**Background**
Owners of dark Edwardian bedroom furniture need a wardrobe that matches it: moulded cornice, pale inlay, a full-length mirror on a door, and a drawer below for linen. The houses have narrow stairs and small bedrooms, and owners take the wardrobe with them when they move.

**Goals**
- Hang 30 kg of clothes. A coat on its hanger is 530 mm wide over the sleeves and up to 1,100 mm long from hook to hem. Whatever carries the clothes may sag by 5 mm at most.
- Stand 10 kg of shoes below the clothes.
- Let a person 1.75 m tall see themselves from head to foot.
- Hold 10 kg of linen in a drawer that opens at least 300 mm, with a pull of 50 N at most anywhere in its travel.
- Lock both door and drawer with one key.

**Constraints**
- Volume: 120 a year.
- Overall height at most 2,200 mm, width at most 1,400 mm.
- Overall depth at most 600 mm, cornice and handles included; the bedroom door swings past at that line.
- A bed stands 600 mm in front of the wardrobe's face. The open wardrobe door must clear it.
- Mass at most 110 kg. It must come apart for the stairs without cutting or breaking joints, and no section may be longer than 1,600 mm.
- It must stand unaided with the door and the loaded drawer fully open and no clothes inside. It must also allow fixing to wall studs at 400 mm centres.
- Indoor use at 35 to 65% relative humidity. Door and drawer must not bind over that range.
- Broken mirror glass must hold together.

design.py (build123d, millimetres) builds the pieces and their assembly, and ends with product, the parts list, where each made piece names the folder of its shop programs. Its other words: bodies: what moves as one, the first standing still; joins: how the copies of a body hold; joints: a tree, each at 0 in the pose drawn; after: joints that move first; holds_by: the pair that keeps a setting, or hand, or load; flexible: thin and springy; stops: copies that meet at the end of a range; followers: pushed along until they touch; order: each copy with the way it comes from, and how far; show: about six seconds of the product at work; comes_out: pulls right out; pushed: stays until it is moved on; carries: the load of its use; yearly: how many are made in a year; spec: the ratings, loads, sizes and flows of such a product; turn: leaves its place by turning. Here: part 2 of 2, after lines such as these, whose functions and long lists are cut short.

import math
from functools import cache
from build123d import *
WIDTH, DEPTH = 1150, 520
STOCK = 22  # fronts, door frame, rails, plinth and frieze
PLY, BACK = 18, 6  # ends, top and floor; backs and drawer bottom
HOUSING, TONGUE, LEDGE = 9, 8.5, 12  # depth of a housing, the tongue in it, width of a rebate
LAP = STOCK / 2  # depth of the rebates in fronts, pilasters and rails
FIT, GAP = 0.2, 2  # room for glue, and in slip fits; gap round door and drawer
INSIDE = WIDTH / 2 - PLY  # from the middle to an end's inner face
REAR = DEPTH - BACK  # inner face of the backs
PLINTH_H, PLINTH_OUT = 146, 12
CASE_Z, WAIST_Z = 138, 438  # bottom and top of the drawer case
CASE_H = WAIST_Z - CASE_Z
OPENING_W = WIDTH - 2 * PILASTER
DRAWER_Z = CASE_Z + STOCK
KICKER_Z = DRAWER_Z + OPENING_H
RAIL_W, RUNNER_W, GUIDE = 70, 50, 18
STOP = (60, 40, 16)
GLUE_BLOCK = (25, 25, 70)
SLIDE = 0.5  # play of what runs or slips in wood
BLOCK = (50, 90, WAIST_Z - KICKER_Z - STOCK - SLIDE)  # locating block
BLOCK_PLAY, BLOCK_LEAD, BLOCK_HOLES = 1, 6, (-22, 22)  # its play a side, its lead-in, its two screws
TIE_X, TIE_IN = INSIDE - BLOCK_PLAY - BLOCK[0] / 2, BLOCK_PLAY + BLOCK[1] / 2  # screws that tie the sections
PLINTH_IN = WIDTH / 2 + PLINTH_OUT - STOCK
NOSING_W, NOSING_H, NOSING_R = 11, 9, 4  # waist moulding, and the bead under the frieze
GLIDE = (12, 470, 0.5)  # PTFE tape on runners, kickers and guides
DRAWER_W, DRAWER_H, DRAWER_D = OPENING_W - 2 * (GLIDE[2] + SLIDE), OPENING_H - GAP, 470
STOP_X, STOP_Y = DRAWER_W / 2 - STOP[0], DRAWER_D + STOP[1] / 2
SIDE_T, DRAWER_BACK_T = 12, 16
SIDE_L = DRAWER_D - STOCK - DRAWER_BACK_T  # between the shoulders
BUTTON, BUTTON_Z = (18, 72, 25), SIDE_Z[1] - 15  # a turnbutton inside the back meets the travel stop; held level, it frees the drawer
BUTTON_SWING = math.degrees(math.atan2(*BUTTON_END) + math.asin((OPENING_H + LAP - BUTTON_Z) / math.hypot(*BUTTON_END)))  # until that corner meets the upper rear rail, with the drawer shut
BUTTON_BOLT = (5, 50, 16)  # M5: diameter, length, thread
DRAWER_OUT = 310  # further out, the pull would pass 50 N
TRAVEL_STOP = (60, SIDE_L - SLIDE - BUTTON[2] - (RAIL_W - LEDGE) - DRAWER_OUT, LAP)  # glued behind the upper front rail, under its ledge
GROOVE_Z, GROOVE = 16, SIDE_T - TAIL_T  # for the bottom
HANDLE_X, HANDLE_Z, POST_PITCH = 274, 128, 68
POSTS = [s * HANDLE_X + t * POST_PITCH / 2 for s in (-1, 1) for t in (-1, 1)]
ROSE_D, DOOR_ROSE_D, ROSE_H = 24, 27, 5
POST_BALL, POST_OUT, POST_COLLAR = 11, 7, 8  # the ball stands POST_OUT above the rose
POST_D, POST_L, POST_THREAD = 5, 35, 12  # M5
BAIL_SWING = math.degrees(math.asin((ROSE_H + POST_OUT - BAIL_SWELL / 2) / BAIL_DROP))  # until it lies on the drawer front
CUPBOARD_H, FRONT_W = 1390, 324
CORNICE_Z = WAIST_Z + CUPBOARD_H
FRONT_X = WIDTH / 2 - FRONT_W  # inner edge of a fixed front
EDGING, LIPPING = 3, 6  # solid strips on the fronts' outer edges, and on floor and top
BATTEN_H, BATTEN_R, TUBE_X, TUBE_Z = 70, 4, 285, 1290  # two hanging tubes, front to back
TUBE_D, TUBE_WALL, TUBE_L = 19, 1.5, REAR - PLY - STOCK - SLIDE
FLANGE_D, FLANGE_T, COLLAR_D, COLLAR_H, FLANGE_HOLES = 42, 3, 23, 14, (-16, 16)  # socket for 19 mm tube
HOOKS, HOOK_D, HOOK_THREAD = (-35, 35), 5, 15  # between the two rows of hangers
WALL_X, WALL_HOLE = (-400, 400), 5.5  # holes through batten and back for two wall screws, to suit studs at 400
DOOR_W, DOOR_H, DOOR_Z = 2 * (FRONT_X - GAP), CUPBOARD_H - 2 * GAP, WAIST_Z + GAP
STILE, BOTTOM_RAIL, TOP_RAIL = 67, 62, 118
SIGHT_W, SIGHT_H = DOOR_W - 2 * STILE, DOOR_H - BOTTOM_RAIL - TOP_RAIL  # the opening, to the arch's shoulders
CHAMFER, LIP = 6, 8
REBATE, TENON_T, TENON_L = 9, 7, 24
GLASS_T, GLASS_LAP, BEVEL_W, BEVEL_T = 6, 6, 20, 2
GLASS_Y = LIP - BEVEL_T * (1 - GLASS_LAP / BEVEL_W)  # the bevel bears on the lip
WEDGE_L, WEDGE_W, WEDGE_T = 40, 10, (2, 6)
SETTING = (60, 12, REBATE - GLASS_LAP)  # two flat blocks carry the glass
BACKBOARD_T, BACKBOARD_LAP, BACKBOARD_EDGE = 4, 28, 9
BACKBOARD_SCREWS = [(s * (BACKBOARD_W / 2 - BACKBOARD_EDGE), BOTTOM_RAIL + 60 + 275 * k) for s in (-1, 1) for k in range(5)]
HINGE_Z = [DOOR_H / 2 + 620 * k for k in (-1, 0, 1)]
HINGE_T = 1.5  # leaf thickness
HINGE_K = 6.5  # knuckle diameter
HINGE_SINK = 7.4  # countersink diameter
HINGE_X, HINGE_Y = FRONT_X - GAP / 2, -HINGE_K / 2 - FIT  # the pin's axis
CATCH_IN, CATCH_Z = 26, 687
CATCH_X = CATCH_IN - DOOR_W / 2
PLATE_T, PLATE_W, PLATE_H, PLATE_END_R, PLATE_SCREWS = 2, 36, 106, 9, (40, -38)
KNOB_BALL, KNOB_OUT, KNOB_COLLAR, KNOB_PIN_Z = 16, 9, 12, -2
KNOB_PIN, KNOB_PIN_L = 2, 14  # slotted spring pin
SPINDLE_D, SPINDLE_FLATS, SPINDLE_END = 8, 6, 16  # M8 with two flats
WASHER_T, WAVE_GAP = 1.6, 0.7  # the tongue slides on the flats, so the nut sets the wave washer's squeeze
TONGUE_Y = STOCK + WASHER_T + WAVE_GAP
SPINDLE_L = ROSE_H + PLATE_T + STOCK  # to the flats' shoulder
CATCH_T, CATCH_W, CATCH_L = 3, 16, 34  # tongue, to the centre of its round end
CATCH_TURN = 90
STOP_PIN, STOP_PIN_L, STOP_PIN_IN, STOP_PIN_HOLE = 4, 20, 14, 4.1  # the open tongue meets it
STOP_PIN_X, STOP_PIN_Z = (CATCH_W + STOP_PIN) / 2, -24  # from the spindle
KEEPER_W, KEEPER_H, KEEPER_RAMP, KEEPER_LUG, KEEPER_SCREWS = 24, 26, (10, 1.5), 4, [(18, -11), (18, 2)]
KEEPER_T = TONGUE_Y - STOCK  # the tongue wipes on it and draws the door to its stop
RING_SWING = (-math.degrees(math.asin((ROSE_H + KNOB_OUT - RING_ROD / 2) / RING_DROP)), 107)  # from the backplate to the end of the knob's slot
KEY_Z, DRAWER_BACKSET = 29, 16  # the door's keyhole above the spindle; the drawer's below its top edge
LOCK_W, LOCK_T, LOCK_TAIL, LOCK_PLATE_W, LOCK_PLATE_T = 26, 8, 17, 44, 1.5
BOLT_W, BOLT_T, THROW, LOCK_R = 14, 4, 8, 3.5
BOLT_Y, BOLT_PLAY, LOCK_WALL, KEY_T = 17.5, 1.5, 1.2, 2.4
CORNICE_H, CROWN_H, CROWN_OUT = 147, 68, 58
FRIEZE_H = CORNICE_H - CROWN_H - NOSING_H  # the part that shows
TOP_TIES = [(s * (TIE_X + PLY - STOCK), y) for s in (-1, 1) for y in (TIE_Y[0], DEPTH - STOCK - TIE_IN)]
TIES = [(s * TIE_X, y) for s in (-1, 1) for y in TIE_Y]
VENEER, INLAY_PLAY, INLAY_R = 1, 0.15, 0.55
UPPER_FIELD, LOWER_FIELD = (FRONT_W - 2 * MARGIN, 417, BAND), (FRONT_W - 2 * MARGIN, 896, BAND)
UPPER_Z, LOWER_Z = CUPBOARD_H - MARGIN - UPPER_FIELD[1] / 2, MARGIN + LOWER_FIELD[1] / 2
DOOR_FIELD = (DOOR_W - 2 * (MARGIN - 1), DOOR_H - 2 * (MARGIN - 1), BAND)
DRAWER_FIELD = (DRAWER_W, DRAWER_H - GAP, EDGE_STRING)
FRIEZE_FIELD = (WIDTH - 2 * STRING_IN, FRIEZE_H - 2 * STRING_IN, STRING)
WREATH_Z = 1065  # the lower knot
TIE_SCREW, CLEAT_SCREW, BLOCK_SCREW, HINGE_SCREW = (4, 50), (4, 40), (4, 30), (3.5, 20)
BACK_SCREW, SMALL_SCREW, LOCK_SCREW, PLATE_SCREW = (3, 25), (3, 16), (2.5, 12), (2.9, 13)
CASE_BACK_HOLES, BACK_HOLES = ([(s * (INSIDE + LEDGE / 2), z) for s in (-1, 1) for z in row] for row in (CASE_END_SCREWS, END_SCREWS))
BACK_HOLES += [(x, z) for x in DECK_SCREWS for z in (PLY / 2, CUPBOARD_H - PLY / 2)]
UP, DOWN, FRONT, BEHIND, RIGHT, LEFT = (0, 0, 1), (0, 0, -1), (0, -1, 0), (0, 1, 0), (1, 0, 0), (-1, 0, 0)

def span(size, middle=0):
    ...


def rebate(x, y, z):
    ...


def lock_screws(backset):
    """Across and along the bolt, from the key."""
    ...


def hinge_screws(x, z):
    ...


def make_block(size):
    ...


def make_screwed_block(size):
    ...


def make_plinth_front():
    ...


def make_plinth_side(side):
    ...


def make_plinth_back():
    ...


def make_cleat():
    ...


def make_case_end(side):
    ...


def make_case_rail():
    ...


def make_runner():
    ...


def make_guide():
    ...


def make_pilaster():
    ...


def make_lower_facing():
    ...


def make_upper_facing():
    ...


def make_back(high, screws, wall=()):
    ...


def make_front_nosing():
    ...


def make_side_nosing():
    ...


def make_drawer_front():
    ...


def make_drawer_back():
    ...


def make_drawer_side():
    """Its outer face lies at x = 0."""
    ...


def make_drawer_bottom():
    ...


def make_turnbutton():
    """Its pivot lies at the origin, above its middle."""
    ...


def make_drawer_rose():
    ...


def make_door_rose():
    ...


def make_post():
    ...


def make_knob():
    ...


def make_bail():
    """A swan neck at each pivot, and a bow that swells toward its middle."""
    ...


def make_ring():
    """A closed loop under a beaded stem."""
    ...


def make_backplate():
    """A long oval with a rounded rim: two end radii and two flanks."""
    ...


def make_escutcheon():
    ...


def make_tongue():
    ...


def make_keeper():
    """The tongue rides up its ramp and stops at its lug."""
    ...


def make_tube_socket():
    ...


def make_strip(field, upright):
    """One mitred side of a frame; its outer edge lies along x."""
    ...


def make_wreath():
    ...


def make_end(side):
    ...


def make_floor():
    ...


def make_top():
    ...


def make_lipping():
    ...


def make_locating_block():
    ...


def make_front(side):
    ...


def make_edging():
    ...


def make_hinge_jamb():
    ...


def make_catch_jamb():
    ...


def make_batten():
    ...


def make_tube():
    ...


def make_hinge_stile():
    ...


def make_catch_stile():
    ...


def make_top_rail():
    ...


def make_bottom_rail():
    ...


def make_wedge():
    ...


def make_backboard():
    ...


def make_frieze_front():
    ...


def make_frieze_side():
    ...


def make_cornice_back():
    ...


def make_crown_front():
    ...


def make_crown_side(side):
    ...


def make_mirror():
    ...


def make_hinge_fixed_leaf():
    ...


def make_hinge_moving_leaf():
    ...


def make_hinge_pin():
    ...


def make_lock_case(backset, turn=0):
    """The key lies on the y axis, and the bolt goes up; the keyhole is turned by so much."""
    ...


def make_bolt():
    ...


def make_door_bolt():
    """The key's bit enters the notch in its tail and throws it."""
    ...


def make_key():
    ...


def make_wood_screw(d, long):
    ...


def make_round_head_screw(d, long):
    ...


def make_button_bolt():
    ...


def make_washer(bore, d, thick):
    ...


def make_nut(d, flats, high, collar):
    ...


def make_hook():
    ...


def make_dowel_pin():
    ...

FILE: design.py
def make_spring_pin():
    with BuildPart() as pin:
        Cylinder(KNOB_PIN / 2, KNOB_PIN_L)
        chamfer(pin.edges().filter_by(GeomType.CIRCLE), 0.45, 0.2)
        Hole(KNOB_PIN / 2 - 0.4)
        rebate(span(0.24), (-KNOB_PIN, 0), span(KNOB_PIN_L))
    return pin.part

# Places

def on(point, face):
    """A turned piece or a screw at this point, its z along the face's normal."""
    return Location(point, {UP: (0, 0, 0), DOWN: (180, 0, 0), FRONT: (90, 0, 0), BEHIND: (90, 180, 0), RIGHT: (0, 90, 0), LEFT: (0, -90, 0)}[face])


def flank(side, z, turned_over=False):
    """A length that runs back along one side from the front corner."""
    return Location((side * WIDTH / 2, 0, z), (0, 0, 90 * side)) * Rot(0, 180 * turned_over, 0)


def framed(field, upright, *centres):
    return [Location((x, 0, z), (0, a + 90 * upright, 0)) * Pos(0, 0, -field[1 - upright] / 2) * make_strip(field, upright) for x, z in centres for a in (0, 180)]


def placed(piece, places):
    return [place * piece for place in places]


SIDES = (-1, 1)
MIDDLE = (STOCK + REAR) / 2
FRAMES = [Pos(0, 0, CASE_Z), Location((0, 0, KICKER_Z + STOCK), (0, 180, 0))]  # the upper frame is the lower one turned over
RUNNERS = [Pos(s * OPENING_W / 2, MIDDLE) for s in SIDES]
GLIDES = [Pos(s * (DRAWER_W - SIDE_T) / 2, y, z) for y, z in ((GAP + GLIDE[1] / 2, DRAWER_Z), (MIDDLE, KICKER_Z - GLIDE[2])) for s in SIDES]
GLIDES += [on((s * OPENING_W / 2, GAP + GLIDE[1] / 2, DRAWER_Z + GUIDE / 2), face) for s, face in zip(SIDES, (RIGHT, LEFT))]
TURNBUTTON = on((0, STOCK + SIDE_L - SLIDE, DRAWER_Z + BUTTON_Z), FRONT)  # with play behind it, so that it swings freely
BLOCKS = [on((x, y, WAIST_Z), DOWN) for x, y in TIES] + [Pos(x, y, CORNICE_Z) for x, y in TOP_TIES]
UPPERS, LOWERS = ([(s * (FRONT_X + FRONT_W / 2), WAIST_Z + z) for s in SIDES] for z in (UPPER_Z, LOWER_Z))
SOCKETS = [on((s * TUBE_X, y, WAIST_Z + TUBE_Z), face) for s in SIDES for y, face in ((STOCK, BEHIND), (REAR - PLY, FRONT))]
SHOULDER_Z = DOOR_Z + DOOR_H - TOP_RAIL
WEDGE_Y = GLASS_Y + GLASS_T - WEDGE_W * (REBATE - GLASS_LAP - WEDGE_T[0]) / (WEDGE_T[1] - WEDGE_T[0])  # it bears on the glass's back edge
WEDGES = [Location((s * (SIGHT_W / 2 + REBATE), WEDGE_Y, SHOULDER_Z - WEDGE_L - (SIGHT_H - 2 * WEDGE_L) * k / 4), (0, -90 * s, 0)) for s in SIDES for k in range(5)]
LEAVES = {s: [Plane((HINGE_X + s * HINGE_K / 2, HINGE_Y, DOOR_Z + z), (0, -s, 0), (-s, 0, 0)).location for z in HINGE_Z] for s in SIDES}
HINGE_HEAD = HINGE_K / 2 - HINGE_T + HINGE_SINK / 2 - HINGE_SCREW[0]  # from the pin's axis to a screw's head
KNOB_Z, KNOB_Y, BAIL_Y = DOOR_Z + CATCH_Z, -PLATE_T - ROSE_H - KNOB_OUT, -ROSE_H - POST_OUT
DOOR_LOCK = Location((CATCH_X, 0, KNOB_Z + KEY_Z), (0, -90, 0))
DRAWER_LOCK = Pos(0, 0, DRAWER_Z + DRAWER_H - DRAWER_BACKSET)


def spindle(y, face=BEHIND):
    return on((CATCH_X, y, KNOB_Z), face)


def handles(y, face):
    return [on((x, y, DRAWER_Z + HANDLE_Z), face) for x in POSTS]


if __name__ == "__main__":
    assembly = Compound(children=[
        Pos() * make_plinth_front(),  # Plinth front-1
        flank(-1, 0) * make_plinth_side(-1),  # Plinth left-1
        flank(1, 0) * make_plinth_side(1),  # Plinth right-1
        Pos(0, DEPTH - PLY / 2) * make_plinth_back(),  # Plinth back-1
        *placed(make_cleat(), [Pos(s * TIE_X, 0, CASE_Z - STOCK) for s in SIDES]),  # Cleat
        *placed(make_block(GLUE_BLOCK), [Pos(s * (x - GLUE_BLOCK[0] / 2), y, z) for x, ys, z in ((PLINTH_IN, (STOCK - PLINTH_OUT, DEPTH - PLY), 20), (WIDTH / 2 - STOCK, (STOCK, DEPTH - STOCK), CORNICE_Z + 50)) for s in SIDES for y in (ys[0] + GLUE_BLOCK[1] / 2, ys[1] - GLUE_BLOCK[1] / 2)]),  # Glue block
        Pos(-INSIDE, 0, CASE_Z) * make_case_end(-1),  # Case end left-1
        Pos(INSIDE, 0, CASE_Z) * make_case_end(1),  # Case end right-1
        *placed(make_case_rail(), [f * r for f in FRAMES for r in (Pos(0, STOCK), Location((0, REAR, 0), (0, 0, 180)))]),  # Case rail
        *placed(make_runner(), [FRAMES[0] * r for r in RUNNERS]),  # Runner
        *placed(make_runner(), [FRAMES[1] * r for r in RUNNERS]),  # Kicker
        *placed(make_guide(), [Pos(s * (OPENING_W + GUIDE) / 2, MIDDLE, DRAWER_Z) for s in SIDES]),  # Guide
        *placed(make_screwed_block(STOP), [Pos(s * STOP_X, STOP_Y, DRAWER_Z) for s in SIDES]),  # Drawer stop
        *placed(make_wood_screw(*BLOCK_SCREW), [Pos(s * STOP_X, STOP_Y, DRAWER_Z + STOP[2]) for s in SIDES]),  # Stop screw
        *placed(make_pilaster(), [Location((s * WIDTH / 2, 0, CASE_Z + CASE_H / 2), (0, 180 * (s < 0), 0)) for s in SIDES]),  # Pilaster
        Pos(0, LAP, CASE_Z) * make_lower_facing(),  # Lower facing-1
        Pos(0, 0, KICKER_Z) * make_upper_facing(),  # Upper facing-1

        Pos(0, STOCK + RAIL_W - LEDGE + TRAVEL_STOP[1] / 2, KICKER_Z) * make_block(TRAVEL_STOP),  # Travel stop-1
        *placed(make_block(GLIDE), GLIDES),  # Glide
        Pos(0, REAR + BACK / 2, CASE_Z) * make_back(CASE_H, CASE_BACK_HOLES),  # Case back-1
        *placed(make_front_nosing(), [Pos(0, 0, z) for z in (WAIST_Z - NOSING_H / 2, CORNICE_Z + NOSING_H / 2)]),  # Front nosing
        *placed(make_side_nosing(), [flank(s, z, s < 0) for z in (WAIST_Z - NOSING_H / 2, CORNICE_Z + NOSING_H / 2) for s in SIDES]),  # Side nosing
        *placed(make_wood_screw(*CLEAT_SCREW), [on((x, y, CASE_Z - STOCK), DOWN) for x, y in TIES]),  # Cleat screw

        *placed(make_wood_screw(*BACK_SCREW), [on((x, DEPTH, low + z), BEHIND) for low, row in ((CASE_Z, CASE_BACK_HOLES), (WAIST_Z, BACK_HOLES)) for x, z in row]),  # Back screw

        Pos(0, 0, DRAWER_Z) * make_drawer_front(),  # Drawer front-1
        Location((0, DRAWER_D, DRAWER_Z), (0, 0, 180)) * make_drawer_back(),  # Drawer back-1
        *placed(make_drawer_side(), [Location((s * DRAWER_W / 2, STOCK + SIDE_L / 2, DRAWER_Z), (0, 0, 180 * (s > 0))) for s in SIDES]),  # Drawer side
        Pos(0, STOCK + SIDE_L / 2, DRAWER_Z + GROOVE_Z) * make_drawer_bottom(),  # Drawer bottom-1
        *framed(DRAWER_FIELD, 0, (0, DRAWER_Z + (DRAWER_H + GAP) / 2)),  # Drawer long string
        *framed(DRAWER_FIELD, 1, (0, DRAWER_Z + (DRAWER_H + GAP) / 2)),  # Drawer short string
        *placed(make_drawer_rose(), handles(0, FRONT)),  # Drawer rose
        *placed(make_post(), handles(-ROSE_H, FRONT)),  # Post
        *placed(make_washer(5.3, 10, 1), handles(STOCK, BEHIND)),  # Post washer
        *placed(make_nut(POST_D, 8, 4.7, 1.5), handles(STOCK + 1, BEHIND)),  # Post nut
        *placed(make_bail(), [on((s * HANDLE_X, BAIL_Y, DRAWER_Z + HANDLE_Z), FRONT) for s in SIDES]),  # Bail
        DRAWER_LOCK * make_lock_case(DRAWER_BACKSET),  # Drawer lock-1
        DRAWER_LOCK * Pos(0, 0, DRAWER_BACKSET) * make_bolt(),  # Drawer bolt-1
        DRAWER_LOCK * on((0, 0, 0), FRONT) * make_escutcheon(),  # Escutcheon-1
        TURNBUTTON * make_turnbutton(),  # Turnbutton-1
        on((0, DRAWER_D, DRAWER_Z + BUTTON_Z), BEHIND) * make_button_bolt(),  # Button bolt-1
        TURNBUTTON * Pos(0, 0, BUTTON[2]) * make_nut(BUTTON_BOLT[0], 8, 4.7, 1.5),  # Button nut-1

        Pos(-INSIDE, 0, WAIST_Z) * make_end(-1),  # End left-1
        Pos(INSIDE, 0, WAIST_Z) * make_end(1),  # End right-1
        Pos(0, 0, WAIST_Z) * make_floor(),  # Floor-1
        Location((0, 0, CORNICE_Z), (0, 180, 0)) * make_top(),  # Top-1
        *placed(make_lipping(), [Pos(0, STOCK, z) for z in (WAIST_Z + PLY / 2, CORNICE_Z - PLY / 2)]),  # Lipping
        Pos(-FRONT_X, 0, WAIST_Z) * make_front(-1),  # Front left-1
        Pos(FRONT_X, 0, WAIST_Z) * make_front(1),  # Front right-1
        Pos(-FRONT_X, 0, WAIST_Z) * make_catch_jamb(),  # Catch jamb-1
        Pos(FRONT_X, 0, WAIST_Z) * make_hinge_jamb(),  # Hinge jamb-1
        *placed(make_edging(), [Pos(s * (WIDTH - EDGING) / 2, LAP / 2, WAIST_Z) for s in SIDES]),  # Edging
        Pos(0, REAR + BACK / 2, WAIST_Z) * make_back(CUPBOARD_H, BACK_HOLES, WALL_X),  # Back-1
        *framed(UPPER_FIELD, 0, *UPPERS),  # Cross band
        *framed(LOWER_FIELD, 0, *LOWERS),  # Cross band
        *framed(UPPER_FIELD, 1, *UPPERS),  # Upper band
        *framed(LOWER_FIELD, 1, *LOWERS),  # Lower band
        *placed(make_wreath(), [on((x, VENEER, WAIST_Z + WREATH_Z), FRONT) for x, _ in UPPERS]),  # Wreath
        *placed(make_locating_block(), BLOCKS),  # Locating block
        *placed(make_wood_screw(*TIE_SCREW), [Pos(x, y, WAIST_Z + PLY) for x, y in TIES]),  # Tie screw
        *placed(make_wood_screw(*BLOCK_SCREW), [block * Pos(0, y, BLOCK[2]) for block in BLOCKS for y in BLOCK_HOLES]),  # Block screw
        Pos(0, REAR - PLY, WAIST_Z + TUBE_Z) * make_batten(),  # Batten-1
        *placed(make_hook(), [on((x, REAR - PLY, WAIST_Z + TUBE_Z), FRONT) for x in HOOKS]),  # Hook
        *placed(make_tube(), [on((s * TUBE_X, (STOCK + REAR - PLY) / 2, WAIST_Z + TUBE_Z), FRONT) for s in SIDES]),  # Hanging tube
        *placed(make_tube_socket(), SOCKETS),  # Tube socket
        *placed(make_wood_screw(*SMALL_SCREW), [s * Pos(0, y, FLANGE_T) for s in SOCKETS for y in FLANGE_HOLES]),  # Socket screw
        on((-FRONT_X, STOCK, KNOB_Z), BEHIND) * make_keeper(),  # Keeper-1
        *placed(make_wood_screw(*LOCK_SCREW), [on((-FRONT_X - x, STOCK + KEEPER_T, KNOB_Z + z), BEHIND) for x, z in KEEPER_SCREWS]),  # Keeper screw

        Pos(-SIGHT_W / 2, 0, DOOR_Z) * make_catch_stile(),  # Catch stile-1
        Pos(SIGHT_W / 2, 0, DOOR_Z) * make_hinge_stile(),  # Hinge stile-1
        Pos(0, 0, SHOULDER_Z) * make_top_rail(),  # Top rail-1
        Pos(0, 0, DOOR_Z + BOTTOM_RAIL) * make_bottom_rail(),  # Bottom rail-1
        *framed(DOOR_FIELD, 0, (0, DOOR_Z + DOOR_H / 2)),  # Door cross band
        *framed(DOOR_FIELD, 1, (0, DOOR_Z + DOOR_H / 2)),  # Door long band
        Pos(0, GLASS_Y, SHOULDER_Z) * make_mirror(),  # Mirror-1
        *placed(make_block(SETTING), [Pos(s * SIGHT_W / 4, LIP + SETTING[1] / 2, DOOR_Z + BOTTOM_RAIL - REBATE) for s in SIDES]),  # Setting block
        *placed(make_wedge(), WEDGES),  # Wedge
        Pos(0, STOCK + BACKBOARD_T / 2, DOOR_Z + BOTTOM_RAIL - BACKBOARD_LAP) * make_backboard(),  # Backboard-1
        *placed(make_wood_screw(*SMALL_SCREW), [on((x, STOCK + BACKBOARD_T, DOOR_Z + z), BEHIND) for x, z in BACKBOARD_SCREWS]),  # Backboard screw
        *placed(make_hinge_fixed_leaf(), LEAVES[1]),  # Fixed leaf
        *placed(make_hinge_moving_leaf(), LEAVES[-1]),  # Door leaf
        *placed(make_hinge_pin(), LEAVES[1]),  # Hinge pin
        *placed(make_wood_screw(*HINGE_SCREW), [on(p, face) for s, face in ((1, LEFT), (-1, RIGHT)) for p in hinge_screws(HINGE_X + s * HINGE_HEAD, DOOR_Z)]),  # Hinge screw
        spindle(0, FRONT) * make_backplate(),  # Backplate-1
        *placed(make_round_head_screw(*PLATE_SCREW), [on((CATCH_X, -PLATE_T, KNOB_Z + z), FRONT) for z in PLATE_SCREWS]),  # Plate screw
        spindle(-PLATE_T, FRONT) * make_door_rose(),  # Door rose-1
        spindle(-PLATE_T - ROSE_H, FRONT) * make_knob(),  # Knob-1
        on((CATCH_X, KNOB_Y, KNOB_Z + KNOB_PIN_Z), FRONT) * make_ring(),  # Ring-1
        on((CATCH_X, KNOB_Y, KNOB_Z + KNOB_PIN_Z), RIGHT) * make_spring_pin(),  # Ring pin-1
        spindle(STOCK) * make_washer(8.4, 16, WASHER_T),  # Spindle washer-1
        spindle(STOCK + WASHER_T) * make_washer(8.4, 16, 0.5),  # Wave washer-1
        spindle(TONGUE_Y + CATCH_T, FRONT) * make_tongue(),  # Tongue-1
        spindle(TONGUE_Y + CATCH_T) * make_nut(SPINDLE_D, 13, 6.8, 2.4),  # Spindle nut-1
        Pos(STOP_PIN_X, 0, STOP_PIN_Z) * spindle(STOCK - STOP_PIN_IN) * make_dowel_pin(),  # Stop pin-1
        DOOR_LOCK * make_lock_case(CATCH_IN, -90),  # Door lock-1
        DOOR_LOCK * make_door_bolt(),  # Door bolt-1
        Pos(CATCH_X, 0, KNOB_Z + KEY_Z) * make_key(),  # Key-1
        *placed(make_wood_screw(*LOCK_SCREW), [lock * on((x, STOCK, z), BEHIND) for lock, backset in ((DRAWER_LOCK, DRAWER_BACKSET), (DOOR_LOCK, CATCH_IN)) for x, z in lock_screws(backset)]),  # Lock screw

        Pos(0, 0, CORNICE_Z) * make_frieze_front(),  # Frieze front-1
        *placed(make_frieze_side(), [flank(s, CORNICE_Z + CORNICE_H / 2, s < 0) for s in SIDES]),  # Frieze side
        Pos(0, DEPTH - STOCK / 2, CORNICE_Z) * make_cornice_back(),  # Cornice back-1
        *framed(FRIEZE_FIELD, 0, (0, CORNICE_Z + NOSING_H + FRIEZE_H / 2)),  # Frieze long string
        *framed(FRIEZE_FIELD, 1, (0, CORNICE_Z + NOSING_H + FRIEZE_H / 2)),  # Frieze short string
        Pos(0, 0, CORNICE_Z + CORNICE_H - CROWN_H) * make_crown_front(),  # Crown front-1
        flank(-1, CORNICE_Z + CORNICE_H - CROWN_H) * make_crown_side(-1),  # Crown left-1
        flank(1, CORNICE_Z + CORNICE_H - CROWN_H) * make_crown_side(1),  # Crown right-1
    ])


def made(material, finish, *names):
    return {name: {"folder": name.lower().replace(" ", "_"), "material": material, "finish": finish} for name in names}


def each(name, *numbers):
    return [f"{name}-{k}" for k in numbers]


def first(name, count):
    return each(name, *range(1, count + 1))


def ones(*names):
    return [name + "-1" for name in names]


def glued(piece, *others):
    return [[piece, other, "glue"] for other in others]


def put(way, travel, *copies):
    return {"put": list(copies), "from": list(way), "travel": travel}


def inlaid(*copies):
    return [put(FRONT, 20, copy) for copy in copies]


def screw(size):
    return {"bought": "WOOD {}x{}".format(*size), "finish": "brass"}


def fitting(name, finish, grams, **more):
    return {"bought": name, "material": "brass", "finish": finish, "grams": grams, **more}


def stud(d, pitch, tip, long):
    return [{"male": True, "d": d, "pitch": pitch, "from": [0, 0, -tip], "to": [0, 0, long - tip]}]


BRONZE = "#5c5444 steel"
HINGE = {"bought": "loose-pin butt hinge 60 x 40 x 1.5, flat tips, steel, 10 kg a pair", "material": "zinc steel", "finish": "blackened steel"}  # black zinc
HANDLE = f"swan-neck drawer handle, cast brass, antique finish, {POST_PITCH} centres"
CATCH = f"wardrobe ring catch, cast brass, antique finish, keyhole plate {PLATE_H} x {PLATE_W}"
DOOR_LOCK_UNIT = {"bought": f"cut cupboard lock, 2 levers, {LOCK_PLATE_W} mm, backset {CATCH_IN}, with key", "material": "brass", "finish": "brass"}
DRAWER_LOCK_UNIT = {"bought": f"cut drawer lock, 2 levers, {LOCK_PLATE_W} mm, backset {DRAWER_BACKSET}, keyed alike", "material": "brass", "finish": "brass"}
DRAWER = [*ones("Drawer front", "Drawer back", "Drawer bottom", "Drawer lock", "Escutcheon", "Button bolt", "Button nut"), *first("Drawer side", 2), *first("Drawer long string", 2), *first("Drawer short string", 2),
          *first("Drawer rose", 4), *first("Post", 4), *first("Post washer", 4), *first("Post nut", 4), *first("Lock screw", 4)]
DOOR = [*ones("Catch stile", "Hinge stile", "Top rail", "Bottom rail", "Mirror", "Backboard", "Backplate", "Door lock", "Door rose", "Spindle washer", "Wave washer", "Stop pin"),
        *first("Door cross band", 2), *first("Door long band", 2), *first("Wedge", 10), *first("Setting block", 2), *first("Backboard screw", 10), *first("Door leaf", 3),
        *each("Hinge screw", *range(10, 19)), *first("Plate screw", 2), *each("Lock screw", 5, 6, 7, 8)]
FRONT_INLAY = {side: [*each("Cross band", k + 1, k + 2, k + 5, k + 6), *each("Upper band", k + 1, k + 2), *each("Lower band", k + 1, k + 2), f"Wreath-{k // 2 + 1}"] for side, k in (("left", 0), ("right", 2))}
DRAWER_INLAY = first("Drawer long string", 2) + first("Drawer short string", 2)
FRIEZE_INLAY = first("Frieze long string", 2) + first("Frieze short string", 2)

product = {
    "name": "Inlaid mahogany wardrobe with mirror door and drawer",
    "yearly": 120,
    "pieces": {
        **made("mahogany", "mahogany", "Plinth front", "Plinth left", "Plinth right", "Pilaster", "Lower facing", "Upper facing", "Front nosing", "Side nosing", "Drawer front",
               "Catch jamb", "Hinge jamb", "Edging", "Lipping", "Catch stile", "Hinge stile", "Top rail", "Bottom rail", "Batten", "Frieze front", "Frieze side", "Crown front", "Crown left", "Crown right"),
        **made("plywood", "mahogany", "Case end left", "Case end right", "End left", "End right", "Floor", "Top", "Front left", "Front right", "Back", "Case back", "Backboard"),
        **made("plywood", "plywood", "Drawer bottom"),
        **made("pine", "pine", "Plinth back", "Cleat", "Glue block", "Case rail", "Drawer side", "Drawer back", "Locating block", "Wedge", "Setting block", "Cornice back"),
        **made("beech", "beech", "Runner", "Guide", "Drawer stop", "Travel stop", "Turnbutton"),
        "Kicker": {"folder": "runner", "material": "beech", "finish": "beech"},
        **made("maple", "maple", "Cross band", "Upper band", "Lower band", "Door cross band", "Door long band", "Wreath",
               "Drawer long string", "Drawer short string", "Frieze long string", "Frieze short string"),
        **made("brass C260", "brass", "Hanging tube"),
        "Tube socket": fitting(f"wardrobe rail end socket for {TUBE_D} mm tube, brass, two screws", "brass", 42),
        "Bail": fitting(HANDLE + ": bail", BRONZE, 20), "Drawer rose": fitting(HANDLE + ": rose", BRONZE, 12),
        "Post": fitting(HANDLE + ": post M5", BRONZE, 11, threads=stud(POST_D, 0.8, POST_L, POST_THREAD)),
        "Backplate": fitting(CATCH + ": plate", BRONZE, 48), "Door rose": fitting(CATCH + ": rose", BRONZE, 15), "Ring": fitting(CATCH + ": ring", BRONZE, 19),
        "Knob": fitting(CATCH + ": knob and spindle M8", BRONZE, 34, threads=stud(SPINDLE_D, 1.25, SPINDLE_L + SPINDLE_END, SPINDLE_END - CATCH_T)),
        "Tongue": fitting(CATCH + ": tongue", "brass", 18), "Keeper": fitting(CATCH + ": keeper", "brass", 19),
        "Escutcheon": fitting("brass thread escutcheon 15 mm", BRONZE, 1),
        "Glide": {"bought": f"self-adhesive PTFE glide tape {GLIDE[0]} x {GLIDE[2]}, cut to length", "material": "PTFE", "finish": "#8a6a48 plastic", "grams": 6},
        "Mirror": {"bought": "silvered plate glass 6 mm, safety-backed, cut to the arch and bevelled 20", "material": "glass", "finish": "mirror", "grams": 7000},
        "Fixed leaf": {**HINGE, "grams": 18.6}, "Door leaf": {**HINGE, "grams": 15.5}, "Hinge pin": {**HINGE, "grams": 5},
        "Door lock": {**DOOR_LOCK_UNIT, "grams": 36}, "Door bolt": {**DOOR_LOCK_UNIT, "grams": 9}, "Key": {**DOOR_LOCK_UNIT, "finish": BRONZE, "grams": 6},
        "Drawer lock": {**DRAWER_LOCK_UNIT, "grams": 28}, "Drawer bolt": {**DRAWER_LOCK_UNIT, "grams": 6},
        "Hook": {"bought": "shouldered brass screw hook 5 x 40", "material": "brass", "finish": "brass", "grams": 14,
                 "threads": [{"male": True, "d": HOOK_D, "pitch": -2.2, "from": [0, 0, 0], "to": [0, 0, -HOOK_THREAD]}]},
        "Cleat screw": screw(CLEAT_SCREW), "Tie screw": screw(TIE_SCREW), "Block screw": screw(BLOCK_SCREW), "Stop screw": screw(BLOCK_SCREW), "Hinge screw": screw(HINGE_SCREW),
        "Back screw": screw(BACK_SCREW), "Socket screw": screw(SMALL_SCREW), "Backboard screw": screw(SMALL_SCREW), "Keeper screw": screw(LOCK_SCREW), "Lock screw": screw(LOCK_SCREW),
        "Plate screw": {"bought": "TAPPING {}x{}".format(*PLATE_SCREW), "finish": BRONZE},

        "Post washer": {"bought": "ISO7089 M5"}, "Post nut": {"bought": "ISO7040 M5"}, "Button nut": {"bought": "ISO7040 M5"},
        "Button bolt": {"bought": "coach bolt M{} x {}, steel, black zinc".format(*BUTTON_BOLT), "material": "zinc steel", "finish": "blackened steel", "grams": 10,
                        "threads": stud(BUTTON_BOLT[0], 0.8, BUTTON_BOLT[1], BUTTON_BOLT[2])},
        "Stop pin": {"bought": f"ISO2338 {STOP_PIN}x{STOP_PIN_L}"},
        "Ring pin": {"bought": "slotted spring pin ISO 8752 2 x 14, heavy duty, 2.82 kN", "material": "spring steel", "finish": "oiled spring steel", "grams": 0.2, "flexible": True},
        "Spindle washer": {"bought": "ISO7089 M8"}, "Wave washer": {"bought": "DIN137 M8"}, "Spindle nut": {"bought": "ISO7040 M8"},
    },
    "bodies": {
        "carcase": ["Plinth front-1"], "door": DOOR, "drawer": DRAWER, "catch": ones("Knob", "Ring pin", "Tongue", "Spindle nut"), "ring": ["Ring-1"],
        "left bail": ["Bail-1"], "right bail": ["Bail-2"], "key": ["Key-1"], "door bolt": ["Door bolt-1"], "drawer bolt": ["Drawer bolt-1"], "turnbutton": ["Turnbutton-1"],
    },

    "joins": [
        *glued("Plinth left-1", "Plinth front-1", "Plinth back-1", "Cleat-1", *each("Glue block", 1, 2)),
        *glued("Plinth right-1", "Plinth front-1", "Plinth back-1", "Cleat-2", *each("Glue block", 3, 4)),
        *glued("Plinth front-1", *each("Glue block", 1, 3)), *glued("Plinth back-1", *each("Glue block", 2, 4)),
        *glued("Case end left-1", *first("Case rail", 4), "Pilaster-1", "Side nosing-1"),
        *glued("Case end right-1", *first("Case rail", 4), "Pilaster-2", "Side nosing-2"),
        *glued("Case rail-1", *first("Runner", 2), "Lower facing-1", *first("Pilaster", 2)), *glued("Case rail-2", *first("Runner", 2), *first("Drawer stop", 2)),
        *glued("Case rail-3", *first("Kicker", 2), "Upper facing-1", "Travel stop-1", *first("Pilaster", 2)), *glued("Case rail-4", *first("Kicker", 2)),
        *glued("Runner-1", "Guide-1"), *glued("Runner-2", "Guide-2"), *glued("Upper facing-1", "Front nosing-1"),
        *[[bed, glide, "glue"] for bed, glide in zip(first("Runner", 2) + each("Kicker", 2, 1) + first("Guide", 2), first("Glide", 6))],
        *glued("Drawer front-1", *first("Drawer side", 2), *DRAWER_INLAY, "Escutcheon-1"), *glued("Drawer back-1", *first("Drawer side", 2), "Button bolt-1"),
        *glued("End left-1", *ones("Floor", "Top", "Batten", "Front left", "Edging")), *glued("End right-1", *ones("Floor", "Top", "Batten", "Front right"), "Edging-2"),
        *glued("Front left-1", *first("Lipping", 2), "Catch jamb-1", "Edging-1", *FRONT_INLAY["left"]), *glued("Catch jamb-1", *first("Lipping", 2)),
        *glued("Front right-1", *first("Lipping", 2), "Hinge jamb-1", "Edging-2", *FRONT_INLAY["right"]), *glued("Hinge jamb-1", *first("Lipping", 2)),
        *glued("Hanging tube-1", *each("Tube socket", 1, 2)), *glued("Hanging tube-2", *each("Tube socket", 3, 4)),  # epoxy keeps the captive tubes from turning and rattling
        *glued("Floor-1", "Lipping-1", *first("Locating block", 4)), *glued("Top-1", "Lipping-2", *each("Locating block", 5, 6, 7, 8)),
        *glued("Catch stile-1", *ones("Top rail", "Bottom rail"), "Door long band-1", "Stop pin-1", *first("Wedge", 5)),
        *glued("Hinge stile-1", *ones("Top rail", "Bottom rail"), "Door long band-2", *each("Wedge", 6, 7, 8, 9, 10)),
        *glued("Bottom rail-1", "Door cross band-1", *first("Setting block", 2)), *glued("Top rail-1", "Door cross band-2"),
        *glued("Frieze front-1", *first("Frieze side", 2), "Crown front-1", "Front nosing-2", *each("Glue block", 5, 7), *FRIEZE_INLAY),
        *glued("Frieze side-1", "Cornice back-1", "Crown left-1", "Side nosing-3", *each("Glue block", 5, 6)),
        *glued("Frieze side-2", "Cornice back-1", "Crown right-1", "Side nosing-4", *each("Glue block", 7, 8)),
        *glued("Cornice back-1", *each("Glue block", 6, 8)), *glued("Crown front-1", *ones("Crown left", "Crown right")),
        ["Frieze side-1", "End left-1", "rests"], ["Frieze side-2", "End right-1", "rests"], ["Ring pin-1", "Knob-1", "press"],
    ],
    "joints": [
        {"name": "door", "type": "hinge", "on": "carcase", "moves": "door", "at": [HINGE_X, HINGE_Y, KNOB_Z], "axis": UP, "range": [0, 180], "after": {"catch": CATCH_TURN}},
        {"name": "catch", "type": "hinge", "on": "door", "moves": "catch", "at": [CATCH_X, 0, KNOB_Z], "axis": FRONT, "range": [0, CATCH_TURN], "holds_by": ["Wave washer-1", "Tongue-1"]},
        {"name": "ring", "type": "hinge", "on": "catch", "moves": "ring", "at": [CATCH_X, KNOB_Y, KNOB_Z + KNOB_PIN_Z], "axis": LEFT, "range": list(RING_SWING), "holds_by": "hand"},
        {"name": "key", "type": "hinge", "on": "door", "moves": "key", "at": [CATCH_X, 0, KNOB_Z + KEY_Z], "axis": FRONT, "range": [-90, 270]},
        {"name": "door bolt", "type": "slide", "on": "door", "moves": "door bolt", "at": [-DOOR_W / 2, BOLT_Y, KNOB_Z + KEY_Z], "axis": LEFT, "range": [0, THROW], "holds_by": ["Door lock-1", "Door bolt-1"]},
        {"name": "drawer", "type": "slide", "on": "carcase", "moves": "drawer", "at": [0, 0, DRAWER_Z], "axis": FRONT, "range": [0, DRAWER_OUT], "comes_out": True},  # once the turnbutton is level
        {"name": "turnbutton", "type": "hinge", "on": "drawer", "moves": "turnbutton", "at": [0, STOCK + SIDE_L, DRAWER_Z + BUTTON_Z], "axis": FRONT, "range": [-BUTTON_SWING, BUTTON_SWING], "holds_by": "hand"},  # let go, it hangs upright
        # The door's key is drawn out to throw this bolt too
        {"name": "drawer bolt", "type": "slide", "on": "drawer", "moves": "drawer bolt", "at": [0, BOLT_Y, KICKER_Z - GAP], "axis": UP, "range": [0, THROW], "holds_by": ["Drawer lock-1", "Drawer bolt-1"]},
        *[{"name": name, "type": "hinge", "on": "drawer", "moves": name, "at": [s * HANDLE_X, BAIL_Y, DRAWER_Z + HANDLE_Z], "axis": LEFT,
           "range": [-BAIL_SWING, 180 + BAIL_SWING], "holds_by": "hand"} for s, name in zip(SIDES, ("left bail", "right bail"))],
    ],
    "followers": [{"joint": "door bolt", "between": ["Door bolt-1", "Key-1"], "pushed": True}],
    "stops": [
        {"joint": "door", "at": 0, "between": ["Catch stile-1", "Catch jamb-1"]},
        {"joint": "drawer", "at": 0, "between": ["Drawer back-1", "Drawer stop-1"]},
        {"joint": "drawer", "at": DRAWER_OUT, "between": ["Turnbutton-1", "Travel stop-1"]},
        *[{"joint": "turnbutton", "at": at, "between": ["Turnbutton-1", "Case rail-4"]} for at in (-BUTTON_SWING, BUTTON_SWING)],
        {"joint": "catch", "at": 0, "between": ["Tongue-1", "Keeper-1"]},
        {"joint": "catch", "at": CATCH_TURN, "between": ["Tongue-1", "Stop pin-1"]},
        *[{"joint": "ring", "at": at, "between": ["Ring-1", stop]} for at, stop in zip(RING_SWING, ones("Backplate", "Knob"))],
    ],
    "order": [
        {"group": "plinth", "steps": [
            {"put": ["Plinth front-1"]}, put(LEFT, 60, "Plinth left-1"), put(RIGHT, 60, "Plinth right-1"), put(BEHIND, 40, "Plinth back-1"),
            put(UP, 140, *first("Glue block", 4)), put(UP, 40, *first("Cleat", 2))]},
        {"group": "lower frame", "steps": [
            {"put": each("Case rail", 1, 2)}, put(UP, 30, *first("Runner", 2)), put(UP, 30, *first("Guide", 2), *first("Drawer stop", 2)), put(UP, 40, *first("Stop screw", 2))]},
        {"group": "upper frame", "steps": [{"put": each("Case rail", 3, 4)}, put(DOWN, 30, *first("Kicker", 2), "Travel stop-1")]},
        {"group": "base", "steps": [
            {"put": ["Case end left-1"]}, put(RIGHT, 30, "@lower frame"), put(RIGHT, 30, "@upper frame"), put(RIGHT, 30, "Case end right-1"),
            put(FRONT, 30, *first("Pilaster", 2)), put(FRONT, 30, *ones("Lower facing", "Upper facing")), put(FRONT, DEPTH, *first("Glide", 6)),
            put(BEHIND, 20, "Case back-1"), put(BEHIND, 30, *first("Back screw", 6)),
            put(FRONT, 20, "Front nosing-1"), put(LEFT, 20, "Side nosing-1"), put(RIGHT, 20, "Side nosing-2"), put(DOWN, 20, "@plinth"), put(DOWN, 160, *first("Cleat screw", 4))]},
        {"group": "left front", "steps": [
            {"put": ["Front left-1"]}, put(RIGHT, 20, "Catch jamb-1"), put(LEFT, 20, "Edging-1"), *inlaid(*FRONT_INLAY["left"]),
            put(BEHIND, 20, *ones("Keeper", "Tube socket")), put(BEHIND, 30, *first("Keeper screw", 2), *first("Socket screw", 2))]},
        {"group": "right front", "steps": [
            {"put": ["Front right-1"]}, put(LEFT, 20, "Hinge jamb-1"), put(RIGHT, 20, "Edging-2"), *inlaid(*FRONT_INLAY["right"]),
            put(LEFT, 20, *first("Fixed leaf", 3)), put(LEFT, 30, *first("Hinge screw", 9)), put(BEHIND, 20, "Tube socket-3"), put(BEHIND, 30, *each("Socket screw", 5, 6))]},
        {"group": "hook batten", "steps": [
            {"put": ["Batten-1"]}, put(FRONT, 20, *first("Hook", 2)), put(FRONT, 20, *each("Tube socket", 2, 4)), put(FRONT, 30, *each("Socket screw", 3, 4, 7, 8))]},
        *[{"group": name.lower(), "steps": [{"put": ones(name)}, put(FRONT, 20, f"Lipping-{k}")]} for k, name in ((1, "Floor"), (2, "Top"))],
        {"group": "cupboard", "steps": [
            {"put": ["End left-1"]}, put(RIGHT, 30, "@floor"), put(RIGHT, 30, "@top"), put(RIGHT, 30, "@hook batten"), put(RIGHT, 30, "End right-1"),
            put(FRONT, DEPTH, *first("Hanging tube", 2)), put(FRONT, 40, "@left front"), put(FRONT, 40, "@right front"),
            put(DOWN, 20, *first("Locating block", 4)), put(DOWN, 40, *first("Block screw", 8)),
            put(UP, 20, *each("Locating block", 5, 6, 7, 8)), put(UP, 40, *each("Block screw", *range(9, 17)))]},
        {"group": "cornice", "steps": [
            {"put": ["Frieze front-1"]}, *inlaid(*FRIEZE_INLAY), put(BEHIND, 40, *first("Frieze side", 2)), put(BEHIND, 40, "Cornice back-1"), put(UP, 120, *each("Glue block", 5, 6, 7, 8)),
            put(FRONT, 20, *ones("Crown front"), "Front nosing-2"), put(LEFT, 80, "Crown left-1", "Side nosing-3"), put(RIGHT, 80, "Crown right-1", "Side nosing-4")]},
        *[{"group": f"handle {k}", "steps": [{"put": [f"Bail-{k}"]}, put(LEFT, 20, f"Post-{2 * k - 1}"), put(RIGHT, 20, f"Post-{2 * k}")]} for k in (1, 2)],
        {"group": "drawer", "steps": [
            {"put": ["Drawer front-1"]}, *inlaid(*DRAWER_INLAY, "Escutcheon-1"), put(FRONT, 20, *first("Drawer rose", 4)), put(FRONT, 50, "@handle 1"), put(FRONT, 50, "@handle 2"),
            put(BEHIND, 20, *first("Post washer", 4)), put(BEHIND, 20, *first("Post nut", 4)), put(BEHIND, 20, *ones("Drawer lock", "Drawer bolt")), put(BEHIND, 20, *first("Lock screw", 4)),
            put(BEHIND, 20, "Drawer bottom-1"), put(BEHIND, 20, "Drawer back-1"), put(BEHIND, 60, "Button bolt-1"), put(LEFT, 20, "Drawer side-1"), put(RIGHT, 20, "Drawer side-2")]},
        {"group": "drop handle", "steps": [{"put": ["Knob-1"]}, put(DOWN, 20, "Ring-1"), put(LEFT, 20, "Ring pin-1")]},
        {"group": "door", "steps": [
            {"put": ["Catch stile-1"]}, put(RIGHT, 50, *ones("Top rail", "Bottom rail")), put(RIGHT, 50, "Hinge stile-1"), *inlaid(*first("Door long band", 2), *first("Door cross band", 2)),
            put(BEHIND, 20, *ones("Door lock", "Door bolt")), put(BEHIND, 20, *each("Lock screw", 5, 6, 7, 8), "Stop pin-1"), put(BEHIND, 30, *first("Setting block", 2)),
            put(BEHIND, 30, "Mirror-1"), put(BEHIND, 30, *first("Wedge", 10)), put(BEHIND, 20, "Backboard-1"), put(BEHIND, 30, *first("Backboard screw", 10)),
            put(FRONT, 20, "Backplate-1"), put(FRONT, 20, *first("Plate screw", 2)), put(FRONT, 20, "Door rose-1"), put(FRONT, 60, "@drop handle"),
            {**put(FRONT, 50, "Key-1"), "turn": {"at": [CATCH_X, 0, KNOB_Z + KEY_Z], "axis": FRONT, "angle": -90}},
            put(RIGHT, 20, *first("Door leaf", 3)), put(RIGHT, 30, *each("Hinge screw", *range(10, 19)))]},
        {"put": ["@base"]}, put(FRONT, DEPTH, "@drawer"), *[{"put": [copy], "path": [[0, -60, 0], [0, 0, 100]]} for copy in ones("Turnbutton", "Button nut")], put(UP, 40, "@cupboard"),
        *[{"put": each("Tie screw", k, k + 1), "path": [[0, 0, 80], [-s * TIE_X, 0, 0], [0, -DEPTH, 0]]} for s, k in zip(SIDES, (1, 3))],
        # The glued fronts hold the cupboard square while the door is hung; the tongue is set to its keeper from behind, with the door shut, and the back goes on last
        {**put(FRONT, 60, "@door"), "turn": {"at": [HINGE_X, HINGE_Y, KNOB_Z], "axis": UP, "angle": 90}}, put(UP, 65, *first("Hinge pin", 3)),
        *[put(BEHIND, DEPTH, copy) for copy in ones("Spindle washer", "Wave washer", "Tongue", "Spindle nut")],
        put(BEHIND, 20, "Back-1"), put(BEHIND, 30, *each("Back screw", *range(7, 23))), put(UP, 40, "@cornice"),
    ],
    "show": [
        {"move": {"ring": 45}, "seconds": 0.4}, {"move": {"catch": CATCH_TURN}, "seconds": 0.6}, {"move": {"door": 105}, "seconds": 1.3},
        {"move": {"left bail": 70, "right bail": 70}, "seconds": 0.3}, {"move": {"drawer": 300}, "seconds": 1}, {"move": {"drawer": 0}, "seconds": 0.8},
        {"move": {"door": 0, "left bail": 0, "right bail": 0}, "seconds": 1.2}, {"move": {"catch": 0, "ring": 0}, "seconds": 0.4}, {"move": {"key": 270}, "seconds": 0.5},
    ],
    # It stands free, with door and drawer open too. Screws and packers for the wall holes are chosen on site, to suit wall and skirting
    "carries": [{"on": first("Hanging tube", 2), "newtons": 300}, {"on": first("Hook", 2), "newtons": 100}, {"on": ["Drawer bottom-1"], "newtons": 100}],
    "spec": {"size": [WIDTH + 2 * CROWN_OUT, DEPTH + CROWN_OUT, CORNICE_Z + CORNICE_H], "grams": 98500,
             "loads": [{"on": handle, "newtons": 150, "way": FRONT} for handle in ones("Ring", "Bail")]},
}
